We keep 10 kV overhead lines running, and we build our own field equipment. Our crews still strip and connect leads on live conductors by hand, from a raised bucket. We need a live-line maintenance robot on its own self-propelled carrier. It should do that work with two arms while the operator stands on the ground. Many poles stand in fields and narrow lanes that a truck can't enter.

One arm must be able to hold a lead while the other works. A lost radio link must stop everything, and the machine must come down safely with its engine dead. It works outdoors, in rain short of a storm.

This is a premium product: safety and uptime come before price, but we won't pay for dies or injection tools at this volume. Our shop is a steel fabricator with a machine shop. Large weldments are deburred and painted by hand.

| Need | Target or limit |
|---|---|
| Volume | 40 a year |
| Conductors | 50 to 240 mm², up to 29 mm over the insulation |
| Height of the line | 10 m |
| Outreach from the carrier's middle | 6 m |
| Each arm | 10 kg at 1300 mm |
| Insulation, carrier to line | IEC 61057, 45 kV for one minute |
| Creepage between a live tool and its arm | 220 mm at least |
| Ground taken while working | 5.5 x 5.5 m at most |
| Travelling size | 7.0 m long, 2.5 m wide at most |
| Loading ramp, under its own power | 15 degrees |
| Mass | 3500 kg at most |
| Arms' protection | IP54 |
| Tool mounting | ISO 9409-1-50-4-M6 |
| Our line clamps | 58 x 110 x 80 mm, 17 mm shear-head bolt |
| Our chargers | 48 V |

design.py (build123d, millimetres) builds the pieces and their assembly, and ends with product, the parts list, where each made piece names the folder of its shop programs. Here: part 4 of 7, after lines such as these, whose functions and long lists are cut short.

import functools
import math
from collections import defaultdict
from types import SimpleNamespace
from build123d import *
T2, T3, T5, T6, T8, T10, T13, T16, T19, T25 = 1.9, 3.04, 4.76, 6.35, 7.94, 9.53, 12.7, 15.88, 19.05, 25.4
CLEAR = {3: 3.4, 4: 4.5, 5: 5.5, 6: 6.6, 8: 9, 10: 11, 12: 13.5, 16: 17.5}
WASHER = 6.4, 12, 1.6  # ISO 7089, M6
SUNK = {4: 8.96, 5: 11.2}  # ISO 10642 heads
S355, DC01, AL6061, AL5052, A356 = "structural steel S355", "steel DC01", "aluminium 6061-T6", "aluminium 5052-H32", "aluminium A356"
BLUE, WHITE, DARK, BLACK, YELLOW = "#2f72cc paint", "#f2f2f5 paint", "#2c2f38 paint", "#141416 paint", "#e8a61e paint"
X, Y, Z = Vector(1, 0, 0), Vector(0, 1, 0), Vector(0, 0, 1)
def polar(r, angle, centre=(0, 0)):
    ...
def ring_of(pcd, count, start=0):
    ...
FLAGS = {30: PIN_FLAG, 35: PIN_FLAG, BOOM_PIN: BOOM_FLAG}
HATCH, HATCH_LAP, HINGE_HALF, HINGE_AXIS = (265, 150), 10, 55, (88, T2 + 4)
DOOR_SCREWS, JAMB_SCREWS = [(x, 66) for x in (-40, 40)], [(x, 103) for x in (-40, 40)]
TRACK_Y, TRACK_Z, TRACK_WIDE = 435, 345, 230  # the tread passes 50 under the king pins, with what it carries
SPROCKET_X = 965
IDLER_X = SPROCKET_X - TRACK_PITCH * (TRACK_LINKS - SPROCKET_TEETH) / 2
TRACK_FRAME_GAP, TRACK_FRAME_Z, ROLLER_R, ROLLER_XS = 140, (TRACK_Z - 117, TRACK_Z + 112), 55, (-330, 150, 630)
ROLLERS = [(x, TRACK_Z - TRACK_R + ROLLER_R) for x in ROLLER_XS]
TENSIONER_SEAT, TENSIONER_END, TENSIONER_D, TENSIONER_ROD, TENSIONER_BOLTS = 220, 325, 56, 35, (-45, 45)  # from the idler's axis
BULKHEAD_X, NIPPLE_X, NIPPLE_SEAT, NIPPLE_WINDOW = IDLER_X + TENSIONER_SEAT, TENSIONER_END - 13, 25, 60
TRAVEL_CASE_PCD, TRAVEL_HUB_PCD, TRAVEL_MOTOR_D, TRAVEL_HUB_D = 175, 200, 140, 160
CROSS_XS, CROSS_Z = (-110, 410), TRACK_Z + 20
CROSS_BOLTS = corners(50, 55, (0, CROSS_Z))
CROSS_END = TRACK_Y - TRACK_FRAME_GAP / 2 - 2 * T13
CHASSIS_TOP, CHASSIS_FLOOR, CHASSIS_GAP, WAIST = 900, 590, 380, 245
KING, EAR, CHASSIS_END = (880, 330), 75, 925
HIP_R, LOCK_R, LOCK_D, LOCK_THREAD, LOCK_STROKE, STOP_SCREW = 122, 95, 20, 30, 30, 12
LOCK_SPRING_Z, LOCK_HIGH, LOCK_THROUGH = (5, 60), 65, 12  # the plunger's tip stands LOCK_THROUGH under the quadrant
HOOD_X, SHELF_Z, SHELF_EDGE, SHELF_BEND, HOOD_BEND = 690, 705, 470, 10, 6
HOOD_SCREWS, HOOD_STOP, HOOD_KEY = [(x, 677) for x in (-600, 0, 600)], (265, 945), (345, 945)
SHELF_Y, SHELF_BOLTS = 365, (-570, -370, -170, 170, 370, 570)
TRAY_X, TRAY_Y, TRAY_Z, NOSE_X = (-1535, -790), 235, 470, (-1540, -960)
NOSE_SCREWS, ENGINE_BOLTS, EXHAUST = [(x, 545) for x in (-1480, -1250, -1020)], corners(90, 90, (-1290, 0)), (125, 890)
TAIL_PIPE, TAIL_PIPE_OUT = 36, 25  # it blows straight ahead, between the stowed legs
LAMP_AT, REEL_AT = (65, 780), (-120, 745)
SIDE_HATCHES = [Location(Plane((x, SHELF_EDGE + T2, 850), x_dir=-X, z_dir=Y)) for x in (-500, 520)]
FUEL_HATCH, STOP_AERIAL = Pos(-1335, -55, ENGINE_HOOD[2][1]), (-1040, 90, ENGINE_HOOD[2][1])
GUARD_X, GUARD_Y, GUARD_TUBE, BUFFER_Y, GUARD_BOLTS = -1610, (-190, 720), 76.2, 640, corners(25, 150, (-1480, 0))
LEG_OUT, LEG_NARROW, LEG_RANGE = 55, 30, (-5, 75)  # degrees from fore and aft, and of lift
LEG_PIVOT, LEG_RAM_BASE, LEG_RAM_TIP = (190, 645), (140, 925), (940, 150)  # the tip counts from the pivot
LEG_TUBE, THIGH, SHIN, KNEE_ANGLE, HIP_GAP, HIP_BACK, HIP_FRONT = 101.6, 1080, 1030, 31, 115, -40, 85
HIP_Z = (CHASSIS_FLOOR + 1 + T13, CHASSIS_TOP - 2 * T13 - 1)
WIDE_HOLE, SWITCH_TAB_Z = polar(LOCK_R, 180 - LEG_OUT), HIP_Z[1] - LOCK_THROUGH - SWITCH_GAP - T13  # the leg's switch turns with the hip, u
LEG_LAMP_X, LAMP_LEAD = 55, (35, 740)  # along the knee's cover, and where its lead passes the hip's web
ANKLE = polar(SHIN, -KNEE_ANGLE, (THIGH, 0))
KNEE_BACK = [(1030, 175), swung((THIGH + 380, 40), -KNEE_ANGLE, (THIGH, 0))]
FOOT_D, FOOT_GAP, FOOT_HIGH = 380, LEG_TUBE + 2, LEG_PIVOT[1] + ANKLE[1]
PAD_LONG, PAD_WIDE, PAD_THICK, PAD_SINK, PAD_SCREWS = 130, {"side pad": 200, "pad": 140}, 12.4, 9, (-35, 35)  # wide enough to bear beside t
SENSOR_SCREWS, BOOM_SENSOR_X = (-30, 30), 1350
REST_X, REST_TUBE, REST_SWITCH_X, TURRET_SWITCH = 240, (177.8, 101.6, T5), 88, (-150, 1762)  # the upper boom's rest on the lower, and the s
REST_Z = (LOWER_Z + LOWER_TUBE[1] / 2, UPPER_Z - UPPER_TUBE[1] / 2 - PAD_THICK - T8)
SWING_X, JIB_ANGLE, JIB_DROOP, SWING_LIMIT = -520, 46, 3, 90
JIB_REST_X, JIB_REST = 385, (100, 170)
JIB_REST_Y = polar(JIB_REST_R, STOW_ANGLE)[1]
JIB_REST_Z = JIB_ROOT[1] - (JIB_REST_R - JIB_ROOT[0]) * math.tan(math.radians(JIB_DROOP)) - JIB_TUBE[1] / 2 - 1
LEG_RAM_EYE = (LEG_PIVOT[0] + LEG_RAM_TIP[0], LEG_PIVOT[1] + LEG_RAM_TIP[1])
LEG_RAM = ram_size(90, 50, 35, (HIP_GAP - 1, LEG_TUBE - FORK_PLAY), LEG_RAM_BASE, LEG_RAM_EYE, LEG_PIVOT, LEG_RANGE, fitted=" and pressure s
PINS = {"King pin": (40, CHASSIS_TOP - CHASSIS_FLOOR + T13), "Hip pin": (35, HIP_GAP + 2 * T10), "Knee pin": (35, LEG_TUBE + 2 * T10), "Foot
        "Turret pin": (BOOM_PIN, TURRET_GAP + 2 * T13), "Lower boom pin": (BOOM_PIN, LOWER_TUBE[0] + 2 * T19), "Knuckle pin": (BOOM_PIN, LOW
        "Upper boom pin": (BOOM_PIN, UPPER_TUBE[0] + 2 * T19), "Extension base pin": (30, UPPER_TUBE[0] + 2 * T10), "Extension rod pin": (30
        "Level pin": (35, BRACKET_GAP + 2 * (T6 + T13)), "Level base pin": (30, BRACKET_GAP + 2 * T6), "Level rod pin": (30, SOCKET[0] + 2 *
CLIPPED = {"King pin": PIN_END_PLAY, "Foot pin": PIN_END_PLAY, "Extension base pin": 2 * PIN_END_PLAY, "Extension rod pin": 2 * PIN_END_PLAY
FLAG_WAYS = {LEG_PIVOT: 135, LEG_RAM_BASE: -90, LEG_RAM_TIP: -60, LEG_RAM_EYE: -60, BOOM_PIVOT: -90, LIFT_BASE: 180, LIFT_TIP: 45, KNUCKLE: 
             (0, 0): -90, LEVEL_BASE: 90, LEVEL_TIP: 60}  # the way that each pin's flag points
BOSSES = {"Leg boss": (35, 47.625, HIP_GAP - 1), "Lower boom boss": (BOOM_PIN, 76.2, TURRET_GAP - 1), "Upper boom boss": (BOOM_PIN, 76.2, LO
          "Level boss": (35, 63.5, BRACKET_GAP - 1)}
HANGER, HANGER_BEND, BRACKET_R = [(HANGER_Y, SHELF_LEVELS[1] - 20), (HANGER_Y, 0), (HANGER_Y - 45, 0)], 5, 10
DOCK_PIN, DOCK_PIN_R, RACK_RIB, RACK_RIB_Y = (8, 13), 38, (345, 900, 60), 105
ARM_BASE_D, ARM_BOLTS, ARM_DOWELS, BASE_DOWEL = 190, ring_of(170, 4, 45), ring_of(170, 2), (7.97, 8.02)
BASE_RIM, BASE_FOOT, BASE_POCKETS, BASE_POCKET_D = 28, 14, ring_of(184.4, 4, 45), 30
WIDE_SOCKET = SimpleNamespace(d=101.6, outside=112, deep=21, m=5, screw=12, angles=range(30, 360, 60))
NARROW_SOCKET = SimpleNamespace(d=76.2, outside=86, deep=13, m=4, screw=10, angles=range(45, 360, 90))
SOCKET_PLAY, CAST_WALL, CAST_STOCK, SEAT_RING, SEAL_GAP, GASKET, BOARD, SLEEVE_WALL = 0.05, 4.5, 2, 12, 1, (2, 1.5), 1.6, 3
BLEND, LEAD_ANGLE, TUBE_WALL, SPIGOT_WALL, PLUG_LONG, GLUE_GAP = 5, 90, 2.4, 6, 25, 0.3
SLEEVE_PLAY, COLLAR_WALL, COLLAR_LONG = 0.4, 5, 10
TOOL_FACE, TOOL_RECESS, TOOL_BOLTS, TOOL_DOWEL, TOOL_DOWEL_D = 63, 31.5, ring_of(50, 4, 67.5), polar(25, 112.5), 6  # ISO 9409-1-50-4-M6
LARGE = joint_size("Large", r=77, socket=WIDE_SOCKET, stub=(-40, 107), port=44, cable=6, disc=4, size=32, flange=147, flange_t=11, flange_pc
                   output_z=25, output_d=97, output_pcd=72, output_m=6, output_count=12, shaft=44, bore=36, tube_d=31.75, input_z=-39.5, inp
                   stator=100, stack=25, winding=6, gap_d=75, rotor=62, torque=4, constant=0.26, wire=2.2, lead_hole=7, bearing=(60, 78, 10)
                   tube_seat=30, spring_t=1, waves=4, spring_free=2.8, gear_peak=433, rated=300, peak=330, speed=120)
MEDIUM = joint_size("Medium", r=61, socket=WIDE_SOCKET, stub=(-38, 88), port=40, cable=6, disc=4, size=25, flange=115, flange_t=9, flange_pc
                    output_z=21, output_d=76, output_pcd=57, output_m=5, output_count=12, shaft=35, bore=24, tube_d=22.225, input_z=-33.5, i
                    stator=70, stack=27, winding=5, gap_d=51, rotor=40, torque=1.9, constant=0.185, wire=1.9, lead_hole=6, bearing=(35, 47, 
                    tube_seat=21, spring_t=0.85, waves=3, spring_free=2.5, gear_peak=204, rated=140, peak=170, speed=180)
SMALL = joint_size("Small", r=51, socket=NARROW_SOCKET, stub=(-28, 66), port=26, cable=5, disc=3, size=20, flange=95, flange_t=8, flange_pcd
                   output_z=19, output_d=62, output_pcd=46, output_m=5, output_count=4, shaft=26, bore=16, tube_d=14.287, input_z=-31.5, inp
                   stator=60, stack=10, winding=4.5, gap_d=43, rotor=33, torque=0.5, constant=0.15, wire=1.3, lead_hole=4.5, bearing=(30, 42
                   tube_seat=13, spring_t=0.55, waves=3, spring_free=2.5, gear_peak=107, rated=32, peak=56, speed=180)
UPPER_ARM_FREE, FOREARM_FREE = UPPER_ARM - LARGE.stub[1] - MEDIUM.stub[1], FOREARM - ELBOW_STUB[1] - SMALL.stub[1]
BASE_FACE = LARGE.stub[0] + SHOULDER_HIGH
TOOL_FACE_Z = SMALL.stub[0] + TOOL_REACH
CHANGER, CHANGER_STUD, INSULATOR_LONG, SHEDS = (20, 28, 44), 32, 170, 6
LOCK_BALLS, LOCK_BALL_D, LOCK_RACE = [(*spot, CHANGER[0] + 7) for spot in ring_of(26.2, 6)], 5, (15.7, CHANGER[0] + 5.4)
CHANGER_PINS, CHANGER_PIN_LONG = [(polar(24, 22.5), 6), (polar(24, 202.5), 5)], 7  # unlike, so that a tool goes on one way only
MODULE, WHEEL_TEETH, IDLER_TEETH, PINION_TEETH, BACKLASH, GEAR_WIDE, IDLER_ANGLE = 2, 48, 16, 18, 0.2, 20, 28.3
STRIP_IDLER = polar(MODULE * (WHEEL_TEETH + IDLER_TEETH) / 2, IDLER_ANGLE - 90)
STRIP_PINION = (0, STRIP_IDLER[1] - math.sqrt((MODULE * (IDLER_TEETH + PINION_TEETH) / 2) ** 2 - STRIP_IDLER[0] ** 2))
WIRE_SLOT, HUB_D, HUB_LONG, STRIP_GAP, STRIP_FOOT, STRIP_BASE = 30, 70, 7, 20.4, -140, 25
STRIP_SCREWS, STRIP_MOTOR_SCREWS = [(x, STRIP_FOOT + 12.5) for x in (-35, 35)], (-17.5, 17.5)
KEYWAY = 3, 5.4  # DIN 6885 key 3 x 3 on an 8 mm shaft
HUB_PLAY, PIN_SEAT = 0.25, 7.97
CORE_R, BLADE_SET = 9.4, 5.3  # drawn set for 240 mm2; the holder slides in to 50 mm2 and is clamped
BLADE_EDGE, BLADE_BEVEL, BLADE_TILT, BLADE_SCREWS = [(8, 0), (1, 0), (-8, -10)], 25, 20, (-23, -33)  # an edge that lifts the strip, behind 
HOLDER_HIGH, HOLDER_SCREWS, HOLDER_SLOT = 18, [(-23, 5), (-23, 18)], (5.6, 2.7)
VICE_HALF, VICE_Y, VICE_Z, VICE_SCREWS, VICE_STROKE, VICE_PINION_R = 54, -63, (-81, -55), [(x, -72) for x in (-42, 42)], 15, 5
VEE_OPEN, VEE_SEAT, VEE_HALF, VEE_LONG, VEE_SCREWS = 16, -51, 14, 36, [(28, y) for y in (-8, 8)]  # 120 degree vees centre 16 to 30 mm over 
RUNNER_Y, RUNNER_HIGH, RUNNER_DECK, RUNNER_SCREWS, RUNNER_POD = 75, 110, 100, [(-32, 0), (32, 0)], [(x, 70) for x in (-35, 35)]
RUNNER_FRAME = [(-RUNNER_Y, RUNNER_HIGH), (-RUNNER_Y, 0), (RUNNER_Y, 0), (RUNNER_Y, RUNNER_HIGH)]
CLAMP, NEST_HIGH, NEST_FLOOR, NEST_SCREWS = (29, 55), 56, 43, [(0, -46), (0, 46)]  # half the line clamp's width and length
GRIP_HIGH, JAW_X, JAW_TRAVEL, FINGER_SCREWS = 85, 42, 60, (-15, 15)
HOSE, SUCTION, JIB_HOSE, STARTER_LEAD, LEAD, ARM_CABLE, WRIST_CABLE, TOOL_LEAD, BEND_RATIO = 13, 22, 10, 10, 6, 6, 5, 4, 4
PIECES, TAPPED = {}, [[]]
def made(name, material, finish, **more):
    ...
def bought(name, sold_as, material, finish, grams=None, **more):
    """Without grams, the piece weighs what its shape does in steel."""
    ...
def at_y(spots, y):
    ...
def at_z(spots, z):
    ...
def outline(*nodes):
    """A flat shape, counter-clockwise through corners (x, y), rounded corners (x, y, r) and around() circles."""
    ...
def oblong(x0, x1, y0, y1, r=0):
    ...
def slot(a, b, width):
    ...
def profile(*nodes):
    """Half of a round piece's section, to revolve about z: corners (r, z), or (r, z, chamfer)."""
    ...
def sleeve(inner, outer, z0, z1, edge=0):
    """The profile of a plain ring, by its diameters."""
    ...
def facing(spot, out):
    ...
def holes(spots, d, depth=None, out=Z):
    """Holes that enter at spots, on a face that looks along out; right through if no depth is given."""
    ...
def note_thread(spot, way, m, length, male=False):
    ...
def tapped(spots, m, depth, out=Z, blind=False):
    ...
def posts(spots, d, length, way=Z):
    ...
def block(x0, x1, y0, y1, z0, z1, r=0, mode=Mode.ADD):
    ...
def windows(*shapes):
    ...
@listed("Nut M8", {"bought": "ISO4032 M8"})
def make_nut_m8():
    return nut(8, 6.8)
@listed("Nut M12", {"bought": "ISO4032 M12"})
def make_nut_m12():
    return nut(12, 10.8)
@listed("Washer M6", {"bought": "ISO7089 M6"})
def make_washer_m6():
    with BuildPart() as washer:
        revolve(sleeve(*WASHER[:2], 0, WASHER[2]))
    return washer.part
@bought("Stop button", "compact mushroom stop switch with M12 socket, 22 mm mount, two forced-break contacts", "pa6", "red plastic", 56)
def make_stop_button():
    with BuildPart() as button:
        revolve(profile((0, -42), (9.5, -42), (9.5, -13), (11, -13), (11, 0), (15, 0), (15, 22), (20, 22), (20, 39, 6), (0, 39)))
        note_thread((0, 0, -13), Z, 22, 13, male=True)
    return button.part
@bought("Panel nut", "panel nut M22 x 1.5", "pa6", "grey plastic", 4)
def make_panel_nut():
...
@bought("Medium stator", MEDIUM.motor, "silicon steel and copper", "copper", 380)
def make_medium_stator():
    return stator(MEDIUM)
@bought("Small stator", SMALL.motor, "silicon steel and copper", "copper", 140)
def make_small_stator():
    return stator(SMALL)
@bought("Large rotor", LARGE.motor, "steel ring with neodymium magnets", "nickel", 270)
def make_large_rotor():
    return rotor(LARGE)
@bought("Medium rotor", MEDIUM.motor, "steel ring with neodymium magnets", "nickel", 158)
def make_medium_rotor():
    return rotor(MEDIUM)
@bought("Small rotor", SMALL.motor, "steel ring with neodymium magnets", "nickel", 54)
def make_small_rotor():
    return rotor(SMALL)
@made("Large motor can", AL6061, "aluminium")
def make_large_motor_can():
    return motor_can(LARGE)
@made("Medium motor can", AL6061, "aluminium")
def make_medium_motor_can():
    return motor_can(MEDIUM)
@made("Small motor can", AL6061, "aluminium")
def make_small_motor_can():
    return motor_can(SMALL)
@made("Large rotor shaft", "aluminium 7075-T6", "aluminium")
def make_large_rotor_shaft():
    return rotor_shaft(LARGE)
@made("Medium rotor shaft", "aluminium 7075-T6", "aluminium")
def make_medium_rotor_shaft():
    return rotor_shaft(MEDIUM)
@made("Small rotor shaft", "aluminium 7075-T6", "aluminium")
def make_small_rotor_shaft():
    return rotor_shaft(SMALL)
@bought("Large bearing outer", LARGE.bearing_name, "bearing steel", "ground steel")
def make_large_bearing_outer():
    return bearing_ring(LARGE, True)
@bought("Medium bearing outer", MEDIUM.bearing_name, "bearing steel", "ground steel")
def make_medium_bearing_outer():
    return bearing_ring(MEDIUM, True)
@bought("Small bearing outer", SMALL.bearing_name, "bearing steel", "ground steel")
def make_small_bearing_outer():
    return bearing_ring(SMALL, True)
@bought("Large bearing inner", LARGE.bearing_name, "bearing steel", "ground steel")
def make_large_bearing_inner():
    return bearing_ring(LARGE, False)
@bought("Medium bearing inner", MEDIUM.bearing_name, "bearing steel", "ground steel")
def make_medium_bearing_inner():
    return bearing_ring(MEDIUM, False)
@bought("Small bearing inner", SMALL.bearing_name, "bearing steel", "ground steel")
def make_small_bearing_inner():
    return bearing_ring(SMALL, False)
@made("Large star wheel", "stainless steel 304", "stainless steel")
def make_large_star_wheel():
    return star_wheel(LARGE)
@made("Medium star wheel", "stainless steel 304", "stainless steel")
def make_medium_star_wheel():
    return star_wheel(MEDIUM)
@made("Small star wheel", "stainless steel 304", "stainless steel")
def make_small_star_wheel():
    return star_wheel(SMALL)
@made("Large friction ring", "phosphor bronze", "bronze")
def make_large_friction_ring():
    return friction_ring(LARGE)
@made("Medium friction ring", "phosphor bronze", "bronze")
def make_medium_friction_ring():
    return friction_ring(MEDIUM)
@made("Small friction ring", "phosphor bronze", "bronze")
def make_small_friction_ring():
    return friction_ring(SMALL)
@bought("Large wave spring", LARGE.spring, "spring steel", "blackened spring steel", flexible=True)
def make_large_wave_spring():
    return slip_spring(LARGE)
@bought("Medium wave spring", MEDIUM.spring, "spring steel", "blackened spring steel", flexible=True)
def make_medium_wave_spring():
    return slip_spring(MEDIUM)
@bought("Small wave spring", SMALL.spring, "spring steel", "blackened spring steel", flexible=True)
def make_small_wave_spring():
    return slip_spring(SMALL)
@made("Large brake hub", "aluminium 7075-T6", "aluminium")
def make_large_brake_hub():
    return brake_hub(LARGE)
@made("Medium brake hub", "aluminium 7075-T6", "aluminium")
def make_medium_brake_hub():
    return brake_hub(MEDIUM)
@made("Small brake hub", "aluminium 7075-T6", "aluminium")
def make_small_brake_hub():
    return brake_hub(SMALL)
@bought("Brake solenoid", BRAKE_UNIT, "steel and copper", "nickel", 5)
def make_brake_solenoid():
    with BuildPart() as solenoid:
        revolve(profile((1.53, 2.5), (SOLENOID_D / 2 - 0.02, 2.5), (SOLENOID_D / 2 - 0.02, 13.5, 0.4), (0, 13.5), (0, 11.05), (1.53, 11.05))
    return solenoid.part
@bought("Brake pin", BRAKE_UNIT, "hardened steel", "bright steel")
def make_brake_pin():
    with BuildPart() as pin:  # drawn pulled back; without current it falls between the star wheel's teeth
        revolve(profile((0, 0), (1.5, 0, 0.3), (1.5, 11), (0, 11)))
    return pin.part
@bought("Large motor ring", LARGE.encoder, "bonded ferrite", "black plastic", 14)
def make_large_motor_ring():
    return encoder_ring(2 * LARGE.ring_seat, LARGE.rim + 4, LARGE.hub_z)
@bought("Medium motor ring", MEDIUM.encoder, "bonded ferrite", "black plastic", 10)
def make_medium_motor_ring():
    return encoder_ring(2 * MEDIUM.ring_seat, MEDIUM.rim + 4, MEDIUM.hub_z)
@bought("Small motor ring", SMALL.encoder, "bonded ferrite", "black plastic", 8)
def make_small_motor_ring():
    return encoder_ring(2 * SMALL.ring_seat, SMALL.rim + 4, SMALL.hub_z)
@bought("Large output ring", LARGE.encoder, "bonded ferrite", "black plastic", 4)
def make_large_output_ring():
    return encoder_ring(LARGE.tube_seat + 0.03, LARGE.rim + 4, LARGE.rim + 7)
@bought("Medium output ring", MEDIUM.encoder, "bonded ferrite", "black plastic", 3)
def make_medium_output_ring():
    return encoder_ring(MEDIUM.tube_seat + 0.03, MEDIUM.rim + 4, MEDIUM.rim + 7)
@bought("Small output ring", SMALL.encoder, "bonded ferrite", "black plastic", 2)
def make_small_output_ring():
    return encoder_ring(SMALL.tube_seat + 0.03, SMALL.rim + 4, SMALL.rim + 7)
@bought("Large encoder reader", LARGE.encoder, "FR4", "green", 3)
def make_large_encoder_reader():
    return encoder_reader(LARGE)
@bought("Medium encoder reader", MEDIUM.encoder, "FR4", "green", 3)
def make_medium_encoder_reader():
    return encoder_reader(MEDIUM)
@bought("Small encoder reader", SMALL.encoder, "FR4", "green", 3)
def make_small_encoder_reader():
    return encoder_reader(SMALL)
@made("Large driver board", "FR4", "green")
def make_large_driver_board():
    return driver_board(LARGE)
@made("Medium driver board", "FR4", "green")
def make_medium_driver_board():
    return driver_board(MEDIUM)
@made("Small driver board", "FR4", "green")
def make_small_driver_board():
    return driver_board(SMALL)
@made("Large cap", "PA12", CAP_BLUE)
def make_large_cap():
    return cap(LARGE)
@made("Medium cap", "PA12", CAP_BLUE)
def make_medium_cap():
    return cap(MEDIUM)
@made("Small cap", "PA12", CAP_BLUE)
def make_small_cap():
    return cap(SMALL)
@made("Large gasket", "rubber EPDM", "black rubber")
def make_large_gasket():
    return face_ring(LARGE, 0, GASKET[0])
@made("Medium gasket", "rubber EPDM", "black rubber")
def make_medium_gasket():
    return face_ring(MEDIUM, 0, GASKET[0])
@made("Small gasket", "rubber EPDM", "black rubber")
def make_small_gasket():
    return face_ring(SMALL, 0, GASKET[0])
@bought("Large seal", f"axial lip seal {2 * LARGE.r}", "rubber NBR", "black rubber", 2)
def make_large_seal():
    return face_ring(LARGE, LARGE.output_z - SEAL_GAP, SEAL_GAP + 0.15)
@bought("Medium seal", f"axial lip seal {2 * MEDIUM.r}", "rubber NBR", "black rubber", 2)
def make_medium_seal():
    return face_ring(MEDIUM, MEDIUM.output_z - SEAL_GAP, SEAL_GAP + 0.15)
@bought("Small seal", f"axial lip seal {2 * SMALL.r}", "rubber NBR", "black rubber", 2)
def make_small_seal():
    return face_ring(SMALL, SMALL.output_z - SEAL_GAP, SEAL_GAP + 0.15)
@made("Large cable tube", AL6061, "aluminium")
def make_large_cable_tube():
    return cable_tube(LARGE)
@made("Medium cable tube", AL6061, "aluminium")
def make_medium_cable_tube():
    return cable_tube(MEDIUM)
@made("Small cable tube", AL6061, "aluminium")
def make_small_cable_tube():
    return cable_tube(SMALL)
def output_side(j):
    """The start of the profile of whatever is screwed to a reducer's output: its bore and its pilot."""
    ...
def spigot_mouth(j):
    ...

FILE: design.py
def output_flange(j):
    seat, spigot, wall = j.output_z + j.disc, j.socket.d / 2, SPIGOT_WALL
    end = seat + j.socket.deep - 0.5
    with BuildPart() as flange:
        revolve(profile(*output_side(j), (j.r, j.output_z), (j.r, seat, 0.5), (spigot, seat), (spigot, end, 0.8), (spigot - wall, end, 0.4), (spigot - wall, j.floor), (j.tube_seat / 2, j.floor)))
        holes(j.output_screws, CLEAR[j.output_m])
        tap_spigot(j.socket, spigot_mouth(j), wall)
    return flange.part


@made("Large output flange", AL6061, WHITE)
def make_large_output_flange():
    return output_flange(LARGE)


@made("Medium output flange", AL6061, WHITE)
def make_medium_output_flange():
    return output_flange(MEDIUM)


@made("Small output flange", AL6061, WHITE)
def make_small_output_flange():
    return output_flange(SMALL)


@made("Arm base", AL6061, WHITE)
def make_arm_base():
    j, rim = LARGE, BASE_FACE - BASE_RIM
    with BuildPart() as base:
        revolve(profile(*output_side(j), (j.r, j.output_z), (j.r, rim), (ARM_BASE_D / 2, rim, 5), (ARM_BASE_D / 2, BASE_FACE, 1), (j.r - 5, BASE_FACE, 0.5), (j.r - 5, j.floor), (j.tube_seat / 2, j.floor)))
        holes(at_z(BASE_POCKETS, rim), BASE_POCKET_D, BASE_RIM - BASE_FOOT, -Z)  # a scallop for each bolt's head
        holes(j.output_screws, CLEAR[j.output_m])
        holes(ARM_BOLTS, CLEAR[8])
        holes(at_z(ARM_DOWELS, BASE_FACE), BASE_DOWEL[1], BASE_FOOT)
    return base.part


@made("Tool flange", AL6061, "anodised aluminium")
def make_tool_flange():
    j, face = SMALL, TOOL_FACE_Z
    with BuildPart() as flange:
        revolve(profile(*output_side(j), (j.r, j.output_z), (j.r, j.output_z + j.disc, 0.5), (42, j.output_z + j.disc), (42, face - 8, 2), (TOOL_FACE / 2, face - 8), (TOOL_FACE / 2, face, 0.5),
                        (TOOL_RECESS / 2, face, 0.5), (TOOL_RECESS / 2, j.floor), (j.tube_seat / 2, j.floor)))
        holes(j.output_screws, CLEAR[j.output_m])
        holes(at_z(j.output_screws, face), 9.5, face - j.floor)
        tapped(at_z(TOOL_BOLTS, face), 6, 12, blind=True)
        holes([(*TOOL_DOWEL, face)], TOOL_DOWEL_D, 8)
    return flange.part


def link_tube(socket, length):
    with BuildPart() as tube:
        revolve(sleeve(socket.d - 2 * TUBE_WALL, socket.d, 0, length))
    return tube.part


def tube_end(socket, deep):
    """The spigot that goes into a socket, on a plug that is bonded into the tube."""
    spigot, bore, plug = socket.d / 2, socket.d / 2 - T6, (socket.d - GLUE_GAP) / 2 - TUBE_WALL
    with BuildPart() as end:
        revolve(profile((bore, -deep), (spigot, -deep, 0.8), (spigot, 0), (plug, 0), (plug, PLUG_LONG, 0.8), (bore, PLUG_LONG)))
        tap_spigot(socket, Location(), T6, deep)
    return end.part


def link_sleeve(socket, length):
    with BuildPart() as tube:
        revolve(sleeve(socket.d + SLEEVE_PLAY, socket.d + SLEEVE_PLAY + 2 * SLEEVE_WALL, 0.5, length - 0.5))
    return tube.part


def link_collar(socket):
    bore = socket.d + 2 * (SLEEVE_PLAY + SLEEVE_WALL)
    with BuildPart() as ring:
        revolve(sleeve(bore, bore + 2 * COLLAR_WALL, 0.5, 0.5 + COLLAR_LONG))
    return ring.part


@made("Upper arm tube", AL6061, "aluminium")
def make_upper_arm_tube():
    return link_tube(WIDE_SOCKET, UPPER_ARM_FREE)


@made("Forearm tube", AL6061, "aluminium")
def make_forearm_tube():
    return link_tube(NARROW_SOCKET, FOREARM_FREE)


@made("Upper arm end", AL6061, "aluminium")
def make_upper_arm_end():
    return tube_end(WIDE_SOCKET, WIDE_SOCKET.deep)


@made("Forearm root", AL6061, "aluminium")
def make_forearm_root():
    return tube_end(NARROW_SOCKET, WIDE_SOCKET.deep)


@made("Forearm tip", AL6061, "aluminium")
def make_forearm_tip():
    return tube_end(NARROW_SOCKET, NARROW_SOCKET.deep)


@made("Upper arm sleeve", "PVC", "white plastic")
def make_upper_arm_sleeve():
    return link_sleeve(WIDE_SOCKET, UPPER_ARM_FREE)


@made("Forearm sleeve", "PVC", "white plastic")
def make_forearm_sleeve():
    return link_sleeve(NARROW_SOCKET, FOREARM_FREE)


@made("Upper arm collar", "PVC", "white plastic")
def make_upper_arm_collar():
    return link_collar(WIDE_SOCKET)


@made("Forearm collar", "PVC", "white plastic")
def make_forearm_collar():
    return link_collar(NARROW_SOCKET)


# ---------------------------------------------------------------- Tools

CHANGER_UNIT = "electric ball-lock tool changer 63 mm, 15 kg, 60 N m, with two locating pins and docking holes, ISO 9409-1-50-4-M6"


@bought("Changer master", CHANGER_UNIT, "aluminium and steel", "aluminium", 260)
def make_changer_master():
    with BuildPart() as master:
        revolve(profile((0, -4), (TOOL_RECESS / 2 - 0.02, -4, 0.5), (TOOL_RECESS / 2 - 0.02, 0), (TOOL_FACE / 2, 0), (TOOL_FACE / 2, CHANGER[0], 0.5), (15, CHANGER[0]), (15, CHANGER[0] + 12, 2), (0, CHANGER[0] + 12)))
        with Locations(*LOCK_BALLS):
            Sphere(LOCK_BALL_D / 2)
        posts([TOOL_DOWEL], TOOL_DOWEL_D - 0.03, 6, -Z)
        for spot, d in CHANGER_PINS:
            revolve(profile((0, 0), (d / 2, 0), (d / 2, CHANGER_PIN_LONG, 1.5), (0, CHANGER_PIN_LONG)).moved(Pos(*spot, CHANGER[0])), Axis((*spot, 0), Z))
        holes(TOOL_BOLTS, CLEAR[6])
        holes(at_z(TOOL_BOLTS, CHANGER[0]), 10.6, 8)
    return master.part


@bought("Changer plate", CHANGER_UNIT, "aluminium and steel", "black anodised aluminium", 300)
def make_changer_plate():
    face, collar, end = CHANGER
    with BuildPart() as plate:
        revolve(profile((15.03, face, 1), (45, face, 1), (45, collar), (30, collar), (30, end, 4), (8, end), (8, end + CHANGER_STUD), (0, end + CHANGER_STUD), (0, face + 13),
                        (LOCK_RACE[0], face + 13), LOCK_RACE, (15.03, LOCK_RACE[1])))
        note_thread((0, 0, end), Z, 16, CHANGER_STUD, male=True)
        for spot, d in CHANGER_PINS:
            holes([(*spot, face)], d + 0.03, CHANGER_PIN_LONG + 1, -Z)
        holes([(0, side * DOCK_PIN_R) for side in (-1, 1)], DOCK_PIN[0] + 0.2)
    return plate.part


@made("Tool insulator", "G10 laminate", "black plastic")  # epoxy glass, IEC 60893 EP GC 201; each is proof-tested for 10 kV lines
def make_tool_insulator():
    step, shed = 24, 3
    first = (INSULATOR_LONG - step * (SHEDS - 1) - shed) / 2
    with BuildPart() as rod:  # 170 long, 380 of creepage
        posts([(0, 0)], 40, INSULATOR_LONG)
        posts([(0, 0, first + k * step) for k in range(SHEDS)], 75, shed)
        tapped([(0, 0, 0)], 16, CHANGER_STUD + 3, -Z, blind=True)
        tapped([(0, 0, INSULATOR_LONG)], 10, 26, blind=True)
    return rod.part


@bought("Tool pod", "tool drive pod: 24 V 3 Ah lithium battery pack with protection and thermistor, motor drivers and safety radio", "pa6", "black plastic", 750)
def make_tool_pod():
    with BuildPart() as pod:
        block(-55, 55, -11, 45, 0, 55, 8)
        holes([(x, 0) for x, _ in STRIP_SCREWS], CLEAR[5])
        holes([(x, 0, 55) for x, _ in STRIP_SCREWS], 10, 45)
    return pod.part


def gear_outline(teeth):
    """Involute teeth of 20 degrees, the first on x."""
    pitch, angle = MODULE * teeth / 2, math.radians(20)
    base, tip, root = pitch * math.cos(angle), pitch + MODULE, pitch - 1.25 * MODULE
    roll = lambda r: math.tan(a := math.acos(min(base / r, 1))) - a
    half = lambda r: math.degrees((math.pi * MODULE - BACKLASH) / (4 * pitch) + roll(pitch) - roll(r))
    start = max(base, root)
    edges = []
    for k in range(teeth):
        at = lambda r, side, tooth=k: Vector(*polar(r, tooth * 360 / teeth + side * half(r)))
        for side in (-1, 1):
            edges.append(Edge.make_three_point_arc(at(start, side), at((start + tip) / 2, side), at(tip, side)))
            if root < base:
                edges.append(Edge.make_line(at(root, side), at(base, side)))
        edges.append(Edge.make_three_point_arc(at(tip, -1), at(tip, 0), at(tip, 1)))
        edges.append(Edge.make_three_point_arc(at(root, 1), at(root, 0, k + 0.5), at(root, -1, k + 1)))
    return Face(Wire(edges))


@made("Stripper wheel", "acetal (POM)", "black plastic")
def make_stripper_wheel():
    end = GEAR_WIDE / 2 + HUB_LONG
    with BuildPart() as wheel:
        extrude(gear_outline(WHEEL_TEETH), GEAR_WIDE / 2, dir=Z, both=True)
        posts([(0, 0, -end)], HUB_D - HUB_PLAY, 2 * end)
        windows(slot((0, 0), (0, HUB_D), WIRE_SLOT))
        tapped(at_z(HOLDER_SCREWS, end), 5, 14, blind=True)
    return wheel.part


def spur(teeth, bore, keyed=False):
    with BuildPart() as gear:
        extrude(gear_outline(teeth), GEAR_WIDE / 2, dir=Z, both=True)
        holes([(0, 0)], bore)
        if keyed:
            windows(oblong(0, KEYWAY[1], -KEYWAY[0] / 2, KEYWAY[0] / 2))
    return gear.part


@made("Stripper idler", "PA6", "black plastic")
def make_stripper_idler():
    return spur(IDLER_TEETH, 8.1)


@made("Stripper pinion", "alloy steel 42CrMo4", "blackened steel")
def make_stripper_pinion():
    return spur(PINION_TEETH, 8.03, keyed=True)


@made("Stripper plate", AL6061, "black anodised aluminium")
def make_stripper_plate():
    mouth = WIRE_SLOT / 2 + 1
    with BuildPart() as plate:
        extrude(outline((-52, STRIP_FOOT, 6), (52, STRIP_FOOT, 6), (52, 75, 3), (45, 75, 4), (mouth, 42, 6), (mouth, 0), (-mouth, 0), (-mouth, 42, 6), (-45, 75, 4), (-52, 75, 3)), T6)
        holes([(0, 0)], HUB_D)
        holes([STRIP_PINION], 22.1)
        holes([(side * STRIP_IDLER[0], STRIP_IDLER[1]) for side in (-1, 1)], PIN_SEAT)
        holes(STRIP_SCREWS, CLEAR[5])
        tapped(at_z(VICE_SCREWS, T6), 5, T6)
        for x in STRIP_MOTOR_SCREWS:
            spot = (x, STRIP_PINION[1], T6)
            revolve(profile((0, -T6), (CLEAR[4] / 2, -T6), (CLEAR[4] / 2, (CLEAR[4] - SUNK[4]) / 2), (SUNK[4] / 2, 0), (0, 0)).moved(Pos(*spot)), Axis(spot, Z), mode=Mode.SUBTRACT)
    return plate.part


@made("Stripper base", AL6061, "black anodised aluminium")
def make_stripper_base():
    with BuildPart() as base:
        block(-50, 50, -STRIP_GAP / 2, STRIP_GAP / 2, 0, STRIP_BASE)
        holes([(0, 0)], CLEAR[10])
        tapped([(x, STRIP_GAP / 2, z - STRIP_FOOT) for x, z in STRIP_SCREWS], 5, STRIP_GAP, Y)
    return base.part


def blade_seat():
    """The blade's place on the hub's face: its edge touches the core's circle under the axis, and its back falls away behind."""
    return Pos(0, -CORE_R, HOLDER_HIGH / 2) * Rot(0, 0, BLADE_TILT) * Location(Plane((0, 0, 0), x_dir=-Z, z_dir=-Y))


def blade_blank():
    return Face(outline((-8, -42), (8, -42), *BLADE_EDGE).outer_wire(), [slot((0, BLADE_SCREWS[0] + 2), (0, BLADE_SCREWS[1] - 2), CLEAR[4]).outer_wire()])


@made("Blade", "tool steel O1", "ground steel")
def make_blade():
    with BuildPart() as blade:  # its slot takes up regrinding
        extrude(blade_blank(), T3, dir=Z)
        for a, b in zip(BLADE_EDGE, BLADE_EDGE[1:]):
            lean, rise = polar(1, 90 - BLADE_BEVEL)
            split(bisect_by=Plane((*a, 0), z_dir=(*polar(lean, heading(a, b) - 90), rise)), keep=Keep.BOTTOM)
    return blade.part


@made("Blade holder", AL6061, "black anodised aluminium")
def make_blade_holder():
    seat, wall, half = blade_seat(), -WIRE_SLOT / 2 - 2, HOLDER_SLOT[0] / 2
    under = lambda x: (x, x * math.tan(math.radians(BLADE_TILT)) - CORE_R)
    with BuildPart() as holder:
        extrude(outline(under(-38), under(wall), (wall, 25, 3), (-30, 25, 3), (-42, -12, 3)), HOLDER_HIGH, dir=Z)
        windows(*(oblong(x - half, x + half, y - BLADE_SET - half, y + half, HOLDER_SLOT[1]) for x, y in HOLDER_SCREWS))  # these set the depth of cut
        tapped([(seat * Pos(0, y, 0)).position for y in BLADE_SCREWS], 4, 8, Plane(seat).z_dir, blind=True)
    return holder.part


@made("Vee jaw", AL6061, "black anodised aluminium")
def make_vee_jaw():
    axis, deep = -VEE_SEAT, VEE_HALF * math.tan(math.radians(30))
    section = outline((8, 0), (35, 0), (35, 7), (17, 7, 6), (17, axis + 24, 2), (9, axis + 24), (0, axis + VEE_HALF), (deep, axis, 6), (0, axis - VEE_HALF), (8, axis - 25, 8))
    with BuildPart() as jaw:
        extrude(Plane.XZ * section, VEE_LONG / 2, dir=Y, both=True)
        holes(at_z(VEE_SCREWS, 7), CLEAR[4], 7)
    return jaw.part


VICE_UNIT = "centring servo motor gripper, rack and pinion, self-locking, 15 mm a jaw, 360 N, 24 V"


@bought("Vice body", VICE_UNIT, "aluminium", "black anodised aluminium", 440)
def make_vice_body():
    (low, top), plate, end = VICE_Z, -STRIP_GAP / 2 - T6, VICE_HALF - 1.95
    with BuildPart() as body:
        block(-VICE_HALF, VICE_HALF, VICE_Y - 21, plate, low, top, 3)
        block(-end, end, VICE_Y - 14.05, VICE_Y + 14.05, top - 10, top, mode=Mode.SUBTRACT)
        block(-end, end, VICE_Y - 17.05, VICE_Y + 17.05, top - 10, top - 6, mode=Mode.SUBTRACT)
        holes([(0, VICE_Y, top - 10)], 6.04, 10)
        holes(at_y(VICE_SCREWS, plate), CLEAR[5], out=Y)
        holes(at_y(VICE_SCREWS, plate - 10), 9.5, 80, Y)
    return body.part


@bought("Vice slide", VICE_UNIT, "steel", "steel", 50)
def make_vice_slide():
    floor, end = VICE_Z[1] - 9.95, VICE_HALF - 2
    with BuildPart() as slide:  # its rack passes the pinion
        block(end - 28, end, -14, 14, floor, VEE_SEAT)
        block(end - 28, end, -17, 17, floor, floor + 3.9)
        block(end - 28, end - 12, -10.5, -VICE_PINION_R + 0.5, floor, floor + 5, mode=Mode.SUBTRACT)
        block(-5, end - 28, VICE_PINION_R + 0.1, 10, floor, floor + 4.5)
        tapped([(VEE_OPEN + x, y, VEE_SEAT) for x, y in VEE_SCREWS], 4, 9)
    return slide.part


@bought("Vice pinion", VICE_UNIT, "steel", "steel")
def make_vice_pinion():
    floor = VICE_Z[1] - 9.95
    with BuildPart() as pinion:
        posts([(0, VICE_Y, floor)], 2 * VICE_PINION_R, 4.5)
        posts([(0, VICE_Y, floor - 10)], 6, 10)
    return pinion.part


STRIP_MOTOR = "planetary gear motor 42 mm, 24 V 60 W, 6 N m, 80 rpm, with encoder and keyed shaft"
RUNNER_MOTOR = "nut runner: brushless gear motor 50 mm, 24 V, 40 N m, 60 rpm, with 17 mm magnetic socket, 30 N"
GRIPPER_UNIT = "servo motor gripper with one moving jaw, 60 mm, 250 N, self-locking, with its own 24 V battery, protection and safety radio"


@bought("Stripper motor", STRIP_MOTOR, "steel", "black paint", 720)
def make_stripper_motor():
    with BuildPart() as motor:
        revolve(profile((0, -115), (21, -115, 2), (21, 0), (11, 0), (11, 2), (4.02, 2), (4.02, -15), (0, -15)))
        tapped([(x, 0, 0) for x in STRIP_MOTOR_SCREWS], 4, 8)
    return motor.part


@bought("Stripper shaft", STRIP_MOTOR, "steel", "steel")
def make_stripper_shaft():
    with BuildPart() as shaft:
        posts([(0, 0, -14.9)], 8, 40)
        block(2, KEYWAY[1] - 0.2, 0.02 - KEYWAY[0] / 2, KEYWAY[0] / 2 - 0.02, 8, 24)
    return shaft.part


@made("Runner frame", AL5052, BLACK)
def make_runner_frame():
    with BuildPart() as frame:
        bent_along_x(RUNNER_FRAME, T6, BRACKET_R, -62, 62)
        holes([(0, 0)], CLEAR[10])
        tapped(at_y(RUNNER_POD, RUNNER_Y), 5, T6, Y)
    return frame.part


@made("Runner deck", AL5052, BLACK)
def make_runner_deck():
    half = RUNNER_Y - T6
    with BuildPart() as plate:
        extrude(oblong(-62, 62, -half, half), T6)
        holes([(0, 0)], 50.5)
        tapped(at_z(RUNNER_SCREWS + NEST_SCREWS, T6), 5, T6)
    return plate.part


@made("Clamp nest", "PA12", "black plastic")
def make_clamp_nest():
    wide, long = CLAMP
    with BuildPart() as nest:  # holds the line clamp against the socket's torque
        block(-long - 7, long + 7, -wide - 8, wide + 8, 0, NEST_HIGH, 10)
        extrude(slot(*NEST_SCREWS, 24), 6, dir=Z)
        block(-long, long, -wide - 1, wide + 1, 0, NEST_FLOOR - 5, 5, Mode.SUBTRACT)
        block(-long - 0.5, long + 0.5, -wide - 0.5, wide + 0.5, NEST_FLOOR, NEST_HIGH, 5, Mode.SUBTRACT)
        chamfer(nest.faces().sort_by(Axis.Z)[-1].inner_wires()[0].edges(), 2)
        holes([(0, 0)], 30)
        holes(NEST_SCREWS, CLEAR[5])
    return nest.part


@bought("Runner motor", RUNNER_MOTOR, "steel", "black paint", 1100)
def make_runner_motor():
    with BuildPart() as motor:
        posts([(0, 0, -80)], 50, 80)
        extrude(slot(*RUNNER_SCREWS, 24), 6, dir=Z)
        posts([(0, 0, 0)], 50, 6)
        holes([(0, 0, 6)], 12.05, 20)
        holes(RUNNER_SCREWS, CLEAR[5])
    return motor.part


@bought("Runner socket", RUNNER_MOTOR, "steel", "blackened steel")
def make_runner_socket():
    with BuildPart() as socket:
        posts([(0, 0, -13.9)], 12, 21)
        posts([(0, 0, 6.3)], 26, 34)
        with BuildSketch(Plane.XY.offset(20.3)):
            RegularPolygon(8.6, 6, major_radius=False)
        extrude(amount=20, mode=Mode.SUBTRACT)
        revolve(profile((0, 35.3), (8.5, 35.3), (12, 40.3), (0, 40.3)), mode=Mode.SUBTRACT)  # the lead-in finds the bolt from 2 mm aside
    return socket.part


@bought("Gripper body", GRIPPER_UNIT, "aluminium", "black anodised aluminium", 700)
def make_gripper_body():
    with BuildPart() as body:
        block(-70, 70, -35, 35, 0, GRIP_HIGH, 8)
        posts([(0, 0)], 10, 20, -Z)
        note_thread((0, 0, -20), Z, 10, 20, male=True)
        block(JAW_X - JAW_TRAVEL - 12, JAW_X + 12, -25.1, 25.1, GRIP_HIGH - 20, GRIP_HIGH, mode=Mode.SUBTRACT)
        block(JAW_X - JAW_TRAVEL - 12, JAW_X + 12, -29.1, 29.1, GRIP_HIGH - 20, GRIP_HIGH - 12, mode=Mode.SUBTRACT)
        block(-JAW_X - 24, -JAW_X, -25, 25, GRIP_HIGH, GRIP_HIGH + 4)
        tapped([(-JAW_X - 12, y, GRIP_HIGH + 4) for y in FINGER_SCREWS], 5, 12)
    return body.part

@bought("Gripper jaw", GRIPPER_UNIT, "aluminium", "aluminium", 80)
def make_gripper_jaw():
    with BuildPart() as jaw:
        block(JAW_X - 12, JAW_X + 12, -25, 25, GRIP_HIGH - 19.9, GRIP_HIGH + 4)
        block(JAW_X - 12, JAW_X + 12, -29, 29, GRIP_HIGH - 19.9, GRIP_HIGH - 12.1)
        tapped([(JAW_X, y, GRIP_HIGH + 4) for y in FINGER_SCREWS], 5, 12)
    return jaw.part


@made("Finger", AL6061, "black anodised aluminium")
def make_finger():
    with BuildPart() as finger:  # a vee holds the lead
        extrude(Plane.XZ * outline((-12, 0), (17, 0), (17, 40), (11, 52, 8), (17, 64), (17, 75), (6, 75, 3), (6, 10, 6), (-12, 10)), 22, dir=Y, both=True)
        holes([(-5, y, 10) for y in FINGER_SCREWS], CLEAR[5], 10)
    return finger.part


# ---------------------------------------------------------------- Places, joins and order of assembly

AT, BODIES = defaultdict(list), defaultdict(list, chassis=[])
JOINS, JOINTS, STOPS, LOOPS, COUPLES, SPRINGS, DRIVES, TOOLS, CABLES = ([] for _ in range(9))
SCREW_NAMES = {"ISO4762": "Cap screw", "ISO7380": "Button screw", "ISO10642": "Countersunk screw", "ISO4017": "Hexagon bolt"}
HERE, FLIP = Location(), Rot(180, 0, 0)


def upright(y):
    """Stands a plate in the x-z plane, with its far face at y."""
    return Pos(0, y, 0) * Rot(90, 0, 0)


def both_sides(gap, t):
    return upright(-gap / 2), upright(gap / 2 + t)


def across(x):
    """Stands a plate in the y-z plane, from x on."""
    return Location(Plane.YZ.offset(x))


def pitched(spot, angle=0):
    """A frame at spot (x, z) whose x axis rises by angle."""
    return Pos(spot[0], 0, spot[1]) * Rot(0, -angle, 0)


def heading(a, b):
    return math.degrees(math.atan2(b[1] - a[1], b[0] - a[0]))

class Group:
    """What is built up in one place, step by step. Places and ways are given in its frame."""

    def __init__(self, name, frame, body):
        self.name, self.frame, self.body, self.steps = name, frame, body, []

    def point(self, spot):
        return [round(v, 4) for v in (self.frame * Pos(*spot)).position]

    def way(self, way):
        return [round(v, 6) for v in (self.frame * Pos(*way)).position - self.frame.position]

    def copy(self, piece, place=HERE, body=None):
        AT[piece].append(self.frame * place)
        BODIES[body or self.body].append(name := f"{piece}-{len(AT[piece])}")
        return name

    def step(self, names, way, travel):
        self.steps.append({"put": list(names), "from": self.way(Vector(*way).normalized()), "travel": travel})
        return names

    def round_corner(self, way):
        """What was put last comes along way before it turns into its place."""
        step = self.steps[-1]
        travel = step.pop("travel")
        step["path"] = [[v * travel for v in step.pop("from")], self.way(way)]

    def put(self, piece, *places, way=Z, travel=400, body=None, on=(), by="weld"):
        names = self.step([self.copy(piece, place, body) for place in places or [HERE]], way, travel)
        JOINS.extend([name, other, by] for name in names for other in on)
        return names

    def pair(self, piece, gap, t, on=(), place=HERE):
        """Two like plates, one from each side."""
        return [self.put(piece, place * side, way=way, on=on)[0] for side, way in zip(both_sides(gap, t), (-Y, Y))]

    def unit(self, parts, place=HERE, way=Z, travel=400):
        """The parts (piece, body) of one bought unit."""
        return self.step([self.copy(piece, place, body) for piece, body in parts], way, travel)

    def screws(self, standard, m, length, spots, out=Z, body=None, travel=0):
        name = f"{SCREW_NAMES[standard]} M{m}x{length}"
        PIECES[name] = {"bought": f"{standard} M{m}x{length}"}
        return self.put(name, *(facing(spot, out) for spot in spots), way=out, travel=travel or length + 2, body=body)

    def add(self, other, way=Z, travel=400):
        self.steps.append({"group": other.name, "steps": other.steps})
        self.step(["@" + other.name], way, travel)

    def joint(self, name, on, moves, spot, axis, span=None, kind="hinge", **more):
        JOINTS.append({"name": name, "type": kind, "on": on, "moves": moves, "at": self.point(spot), "axis": self.way(axis), **({"range": list(span)} if span else {}), **more})

    def at(self, *spots, body=None):
        """Corners of a cable's way."""
        return [(body or self.body, Vector(self.point(spot))) for spot in spots]

    def panel_mount(self, piece, spot, out, t):
        self.put(piece, facing(spot, out), way=out, travel=60)
        self.put("Panel nut", facing(Vector(*spot) - out * t, -out), way=-out, travel=50)


def drive(joint, by, rated, peak, speed, brake=True):
    DRIVES.append({"joint": joint, "by": list(by), "rated": rated, "peak": peak, "speed": speed, "brake": brake})


VALVES = {}  # a frame at each cylinder's holding valve


def fit_pin(group, name, spot, body, out=-Y):
    """A pin across the machine at spot (x, z): with its flag screwed to the near plate, or with its circlip on the far side."""
    d, grip = PINS[name]
    head = Vector(spot[0], 0, spot[1]) + out * (grip / 2) if len(spot) == 2 else Vector(*spot)
    if name in CLIPPED:
        group.put(name, facing(head, out), way=out, travel=grip + 12, body=body)
        group.put(f"Circlip {d}", facing(head - out * (grip + CLIPPED[name] + 0.05), -out), way=-out, travel=12, body=body)
        return
    flag, (u, v) = FLAGS[d], polar(1, FLAG_WAYS[spot])
    flagged = Group(f"{name.lower()} {len(AT[name]) + 1}", group.frame * Location(Plane(head, x_dir=(u, 0, v), z_dir=out)), body)
    flagged.put(flag.name, travel=30, on=flagged.put(name))
    group.add(flagged, out, grip + 12)
    group.screws("ISO4017", flag.m, flag.screw, [head + Vector(u, 0, v) * flag.reach + out * flag.t], out, body)


def fit_boss(group, name, spot, plates):
    return group.put(name, pitched(spot) * upright(0), way=-Y, on=plates)


def fit_bushes(group, name, spot, seat):
    d, _, length = BOSSES[name]
    for out in (Y, -Y):
        group.put(f"Bush {d}", facing(Vector(spot[0], 0, spot[1]) + out * (length / 2 - 1), out), way=out, travel=60, on=seat, by="press")


def fit_ram(group, kind, ram, label, base, tip, on, pushes, way, travel=400):
    """A cylinder pinned to the body on, whose rod closes a loop on the body pushes."""
    place, length = pitched(base, heading(base, tip)), math.dist(base, tip)
    barrel_body, rod_body = f"{label} barrel", f"{label} rod"
    parts = group.step([group.copy(f"{kind} barrel", place, barrel_body), group.copy(f"{kind} rod", place * Pos(length - ram.closed, 0, 0), rod_body)], way, travel)
    VALVES[label] = Group(label, group.frame * place * Pos(0, (ram.tube + ram.valve) / 2, 0), barrel_body)
    span = [round(ram.closed - length + stroke, 2) for stroke in (0, ram.stroke)]
    group.joint(f"{label} trunnion", on, barrel_body, (base[0], 0, base[1]), Y)
    group.joint(f"{label} stroke", barrel_body, rod_body, (tip[0], 0, tip[1]), Vector(tip[0] - base[0], 0, tip[1] - base[1]) / length, span, "slide")
    LOOPS.append({"between": [rod_body, pushes], "at": group.point((tip[0], 0, tip[1])), "axis": group.way(Y)})
    return parts


def ram_drive(joint, parts, force, base, tip, pivot, speed):
    """The moment that a cylinder's force gives where the load presses it hardest. The relief valve allows no higher peak."""
    lever = abs(math.dist(base, pivot) * math.sin(math.radians(heading(base, tip) - heading(base, pivot))))
    drive(joint, parts, *[round(force * lever / 1000, -2)] * 2, speed)


def build_track(name, side):
    """One track unit; side is the way out of the machine along y."""
    unit, out, half = Group(name, Pos(0, side * TRACK_Y, 0), "chassis"), side * Y, TRACK_FRAME_GAP / 2
    plate = lambda start, t: upright(max(side * start, side * (start + t)))
    on_axis = lambda x, z: Location(Plane((x, 0, z), x_dir=X, z_dir=out))
    inner = unit.put("Track inner plate", plate(-half - T13, T13))
    bridges = unit.put("Track bulkhead", across(BULKHEAD_X), way=out, on=inner) + unit.put("Track frame top", Pos(0, 0, TRACK_FRAME_Z[1] - 14), way=out, on=inner)
    unit.put("Track outer plate", plate(half, T6), way=out, on=bridges)
    motor = unit.unit([("Travel motor", "chassis"), ("Travel hub", name + " sprocket")], on_axis(SPROCKET_X, TRACK_Z), out)
    bolts = lambda pcd, y: [(SPROCKET_X + u, side * y, TRACK_Z + v) for u, v in ring_of(pcd, 6)]
    unit.screws("ISO4762", 12, 25, bolts(TRAVEL_CASE_PCD, -half - T13), -out)
    sprocket = unit.put("Sprocket", Pos(SPROCKET_X, 0, TRACK_Z) * upright(T25 / 2), way=out, body=name + " sprocket")
    unit.screws("ISO4762", 16, 45, bolts(TRAVEL_HUB_PCD, T25 / 2), out, name + " sprocket")
    idler = unit.unit([("Idler axle", "chassis"), ("Idler", name + " idler"), ("Idler yoke", "chassis"), ("Tensioner", "chassis")], on_axis(IDLER_X, TRACK_Z), -X)
    unit.screws("ISO4762", 10, 25, [(BULKHEAD_X + T13, 0, TRACK_Z + z) for z in TENSIONER_BOLTS], X, travel=130)
    unit.round_corner(-Z * 250)
    unit.put("Grease valve", on_axis(IDLER_X + NIPPLE_X, TRACK_Z) * Pos(0, 0, NIPPLE_SEAT), way=out, travel=80)
    for k, roller in enumerate(ROLLERS, 1):
        unit.unit([("Roller axle", "chassis"), ("Roller", f"{name} roller {k}")], on_axis(*roller), -Z)
        unit.joint(f"{name} roller {k}", "chassis", f"{name} roller {k}", (roller[0], 0, roller[1]), -Y)
    for y, way in ((-half - T13, -out), (half + T6, out)):
        unit.screws("ISO4017", 12, 30, at_y(ROLLERS, side * y), way)
    belt = unit.copy("Track", Pos(0, 0, TRACK_Z) * upright(0))
    unit.steps.append({"put": [belt], "in_place": "wound"})  # the endless track is levered on while the idler is slack
    unit.joint(name, "chassis", name + " sprocket", (SPROCKET_X, 0, TRACK_Z), -Y)
    unit.joint(name + " idler", "chassis", name + " idler", (IDLER_X, 0, TRACK_Z), -Y)
    COUPLES.append({"follows": name + " idler", "drive": name, "between": [idler[1], sprocket[0]], "belt": belt})
    drive(name, motor, 900, 1100, 125)
    return unit


def build_leg(machine, name, end, side):
    king, hand = (end * KING[0], side * KING[1]), end * side
    frame = Pos(*king, 0) * Rot(0, 0, hand * LEG_OUT + 90 * (1 - end))
    hip = Group(name + " hip", frame, name + " hip")
    foot_plate = hip.put("Hip foot", Pos(0, 0, HIP_Z[0] - T13))
    web = hip.put("Hip web", across(40), on=foot_plate)
    cheeks = hip.pair("Hip cheek", HIP_GAP, T10, foot_plate + web)
    handed = lambda z: Pos(0, 0, z + T13 / 2) * (HERE if hand > 0 else FLIP) * Pos(0, 0, -T13 / 2)
    hip.put("Switch tab", handed(SWITCH_TAB_Z), way=-X, on=[cheeks[hand > 0]])
    quadrant = hip.put("Hip quadrant", handed(HIP_Z[1]), way=-X, on=cheeks + web)
    hip.put("Leg switch", facing((WIDE_HOLE[0], hand * WIDE_HOLE[1], SWITCH_TAB_Z), -Z), way=-Z, travel=20)
    machine.add(hip, hip.way(X))
    fit_pin(machine, "King pin", (*king, CHASSIS_TOP), "chassis", Z)
    stop = machine.screws("ISO4762", STOP_SCREW, 25, [(king[0], king[1] - side * LOCK_R, CHASSIS_TOP)])
    lock_at = (king[0] - end * LOCK_R, king[1], CHASSIS_TOP)
    low, high = (Pos(*lock_at) * Pos(0, 0, z) for z in LOCK_SPRING_Z)
    plunger = machine.step([machine.copy("Lock body", Pos(*lock_at)), machine.copy("Lock pin", Pos(*lock_at), name + " lock"), machine.copy("Lock spring", low)], Z, 50)
    machine.joint(name + " lock", "chassis", name + " lock", lock_at, Z, (0, LOCK_STROKE), "slide")
    SPRINGS.append({"copy": plunger[2], "from": ["chassis", list(high.position)], "to": [name + " lock", list(low.position)]})
    hip.joint(name + " swing", "chassis", hip.body, (0, 0, CHASSIS_TOP), -hand * Z, (0, LEG_OUT), holds_by=plunger[1:2] + quadrant, after={name + " lock": LOCK_STROKE, name + " lift": 45})
    STOPS.extend({"joint": name + " swing", "at": at, "between": quadrant + stop} for at in (0, LEG_OUT))

    leg, shin = Group(name + " leg", frame * pitched(LEG_PIVOT), name + " leg"), pitched((THIGH, 0), -KNEE_ANGLE)
    tubes = leg.put("Thigh")
    tubes += leg.put("Shin", shin, way=X, on=tubes)
    knees = leg.pair("Knee plate", LEG_TUBE, T10, tubes)
    cover = pitched(KNEE_BACK[0], heading(*KNEE_BACK)) * Pos(0, 0, -T5 - 5)
    leg.put("Knee cover", cover, on=knees)
    fit_bushes(leg, "Leg boss", (0, 0), fit_boss(leg, "Leg boss", (0, 0), tubes[:1]))
    lamp = lambda depth: (cover * Pos(LEG_LAMP_X, 0, T5 - depth)).position
    leg.panel_mount("Leg lamp", lamp(0), Plane(cover).z_dir, T5)
    leg.round_corner(Plane(cover).x_dir * -400)
    foot = Group(name + " foot", leg.frame * pitched(ANKLE), name + " foot")
    foot.pair("Foot lug", FOOT_GAP, T8, foot.put("Foot plate", Pos(0, 0, -FOOT_HIGH)))
    leg.add(foot, -Z)
    fit_pin(leg, "Foot pin", ANKLE, foot.body)
    leg.joint(name + " ankle", leg.body, foot.body, (ANKLE[0], 0, ANKLE[1]), -Y, slack=True)

    mount = Group(name, frame, hip.body)
    mount.steps = machine.steps
    mount.to_lamp = leg.at(*((x, LAMP_LEAD[0], (LEG_TUBE + LEAD) / 2) for x in (120, THIGH - 150)), lamp(50), lamp(14))
    mount.add(leg, X)
    fit_pin(mount, "Hip pin", LEG_PIVOT, hip.body)
    mount.joint(name + " lift", hip.body, leg.body, (LEG_PIVOT[0], 0, LEG_PIVOT[1]), -Y, LEG_RANGE)
    ram = fit_ram(mount, "Leg", LEG_RAM, name, LEG_RAM_BASE, LEG_RAM_EYE, hip.body, leg.body, Z)
    fit_pin(mount, "Hip pin", LEG_RAM_BASE, hip.body)
    fit_pin(mount, "Knee pin", LEG_RAM_EYE, leg.body)
    ram_drive(name + " lift", ram, LEG_RAM.push, LEG_RAM_BASE, LEG_RAM_EYE, LEG_PIVOT, 6)  # 36 kN m; the foot under the boom asks 28 at the moment limit
    return mount


def build_hood(name, frame, piece, ends, hatches, body="chassis", door="Hatch"):
    hood = Group(name, frame, body)
    skin = hood.put(piece)
    for end, x, way in ends:
        hood.put(end, across(x), way=way, on=skin)
    for k, place in enumerate(hatches, 1):
        label = f"{name} hatch {k}"
        hatch = Group(label, frame * place, label)
        hatch.put(door)
        hinge = hatch.unit([("Hinge leaf", body), ("Hinge flap", label)], travel=30)
        hatch.screws("ISO7380", 4, 6, at_z(DOOR_SCREWS, 0), -Z)
        hatch.joint(label, body, label, (0, *HINGE_AXIS), -X, (0, 100), holds_by=hinge)
        hood.add(hatch, Plane(place).z_dir, 30)
        hood.screws("ISO7380", 4, 6, [(place * Pos(*spot, -T2)).position for spot in JAMB_SCREWS], -Plane(place).z_dir)
    return hood


def build_chassis():
    machine, sides = Group("machine", HERE, "chassis"), {"near": Rot(0, 0, 180), "far": HERE}
    floor = machine.put("Chassis floor", Pos(0, 0, CHASSIS_FLOOR - T13))
    ends = machine.put("Chassis end", across(CHASSIS_END), across(-CHASSIS_END - T8), on=floor)
    webs = machine.pair("Chassis side", CHASSIS_GAP, T8, floor + ends)
    machine.put("Slew seat", Pos(0, 0, CHASSIS_TOP - T13 - T25), on=webs)
    machine.put("Chassis top", Pos(0, 0, CHASSIS_TOP - T13), on=webs + ends)
    for x in CROSS_XS:
        web = machine.put("Cross web", across(x - T19 / 2), way=-Z, on=floor)
        machine.pair("Cross flange", 2 * CROSS_END, T13, web, Pos(x, 0, 0))
    for turn, web, way in zip(sides.values(), webs, (-Y, Y)):
        machine.put("Shelf", turn, way=way, on=[web])
    machine.put("Engine tray", way=-Z, on=floor)

    guard = Group("guard", HERE, "chassis")
    guard.put("Guard bar", Pos(GUARD_X, 0, TRAY_Z + GUARD_TUBE / 2) * Rot(0, 0, 90), on=guard.put("Guard tongue", Pos(0, 0, TRAY_Z - T10)))
    for z, out in ((TRAY_Z + GUARD_TUBE, Z), (TRAY_Z, -Z)):
        guard.put("Nut M12", facing(Vector(GUARD_X, BUFFER_Y, z) - out * T6, -out), way=Y, travel=120)
        guard.put("Guard buffer", facing((GUARD_X, BUFFER_Y, z), out), way=out, travel=30)
    machine.add(guard, -X)
    machine.screws("ISO4017", 8, 25, at_z(GUARD_BOLTS, TRAY_Z - T10), -Z)
    machine.put("Nut M8", *(Pos(*spot, TRAY_Z + T6) for spot in GUARD_BOLTS), travel=200)

    machine.put("Engine", Pos(0, 0, TRAY_Z + T6), travel=600)
    machine.screws("ISO4017", 10, 25, at_z(ENGINE_BOLTS, TRAY_Z), -Z)
    for piece in ("Starter battery", "Control box", "Chassis valve bank"):
        machine.put(piece, Pos(0, -SHELF_Y, SHELF_Z), way=-Y)
    for piece in ("Oil tank", "Emergency pump"):
        machine.put(piece, Pos(0, SHELF_Y, SHELF_Z), way=Y)
    machine.screws("ISO4017", 8, 16, [(x, y, SHELF_Z - T6) for x in SHELF_BOLTS for y in (-SHELF_Y, SHELF_Y)], -Z)
    for name, side in (("near track", -1), ("far track", 1)):
        machine.add(build_track(name, side), side * Y)
        machine.screws("ISO4017", 12, 25, [(x + u, side * CROSS_END, v) for x in CROSS_XS for u, v in CROSS_BOLTS], -side * Y)

    hood = build_hood("engine hood", HERE, "Engine hood", [("Engine hood front", NOSE_X[0], -X), ("Engine hood back", NOSE_X[1] - T2, X)], [FUEL_HATCH], door="Fuel hatch")
    hood.panel_mount("Aerial", STOP_AERIAL, Z, T2)
    hood.panel_mount("Work lamp", (NOSE_X[0], *LAMP_AT), -X, T2)
    hood.panel_mount("Earthing reel", (NOSE_X[0], *REEL_AT), -X, T2)
    machine.add(hood, -X, TAIL_PIPE_OUT + 4)
    machine.round_corner(Z * 700)
    for side in (-1, 1):
        machine.screws("ISO7380", 6, 10, at_y(NOSE_SCREWS, side * (TRAY_Y + T2)), side * Y)

    legs = {name: build_leg(machine, name, end, side) for name, end, side in (("front near", -1, -1), ("front far", -1, 1), ("rear near", 1, -1), ("rear far", 1, 1))}
    for name, turn in sides.items():
        hood = build_hood(name + " hood", turn, "Side hood" if name == "near" else "Tank hood", [("Side hood end", -HOOD_X, -X), ("Side hood end", HOOD_X - T2, X)], SIDE_HATCHES)
        for piece, (x, z) in (("Stop button", HOOD_STOP), ("Key switch" if name == "near" else "Panel socket", HOOD_KEY)):
            hood.panel_mount(piece, (x, SHELF_EDGE + T2, z), Y, T2)
        machine.add(hood)
        machine.screws("ISO7380", 6, 10, [hood.point(spot) for spot in at_y(HOOD_SCREWS, SHELF_EDGE + T2)], Vector(*hood.way(Y)))
    return machine, legs


def fit_inclinometer(group, size, z):
    group.put("Inclinometer", Pos(BOOM_SENSOR_X, size[0] / 2, z) * Rot(-90, 0, 0), way=Y)
    group.screws("ISO4762", 6, 12, [(BOOM_SENSOR_X + x, size[0] / 2 + 6, z) for x in SENSOR_SCREWS], Y)


def fit_rests(lower, tube, foot):
    """The rests of the upper boom and of the folded jib. Gives the boom's pad."""
    seat, sunk = REST_Z[1] + T8, REST_Z[1] + T8 + PAD_THICK - PAD_SINK
    lower.put("Rest seat", Pos(REST_X, 0, REST_Z[1]), on=lower.put("Rest post", pitched((REST_X, REST_Z[0]), 90), on=tube))
    under_jib = pitched((JIB_REST_X, JIB_REST_Z), -JIB_DROOP)
    arms = lower.put("Jib rest arm", *(under_jib * across(x - T6 / 2) for x in (-30, 30)), way=Y, on=foot)
    shelf = lower.put("Jib rest seat", under_jib * Pos(0, JIB_REST_Y, -T13 - T6), on=arms)
    lower.put("Jib rest pad", under_jib * Pos(0, JIB_REST_Y, -T13), on=shelf, by="glue")
    pad = lower.put("Rest pad", Pos(REST_X, 0, seat), travel=30)
    lower.put("Washer M6", *(Pos(REST_X + x, 0, sunk) for x in PAD_SCREWS), travel=20)
    lower.screws("ISO7380", 6, 12, [(REST_X + x, 0, sunk + WASHER[2]) for x in PAD_SCREWS])
    lower.put("Rest switch", facing((REST_X + REST_SWITCH_X, 0, REST_Z[1]), -Z), way=-Z, travel=20)
    return pad
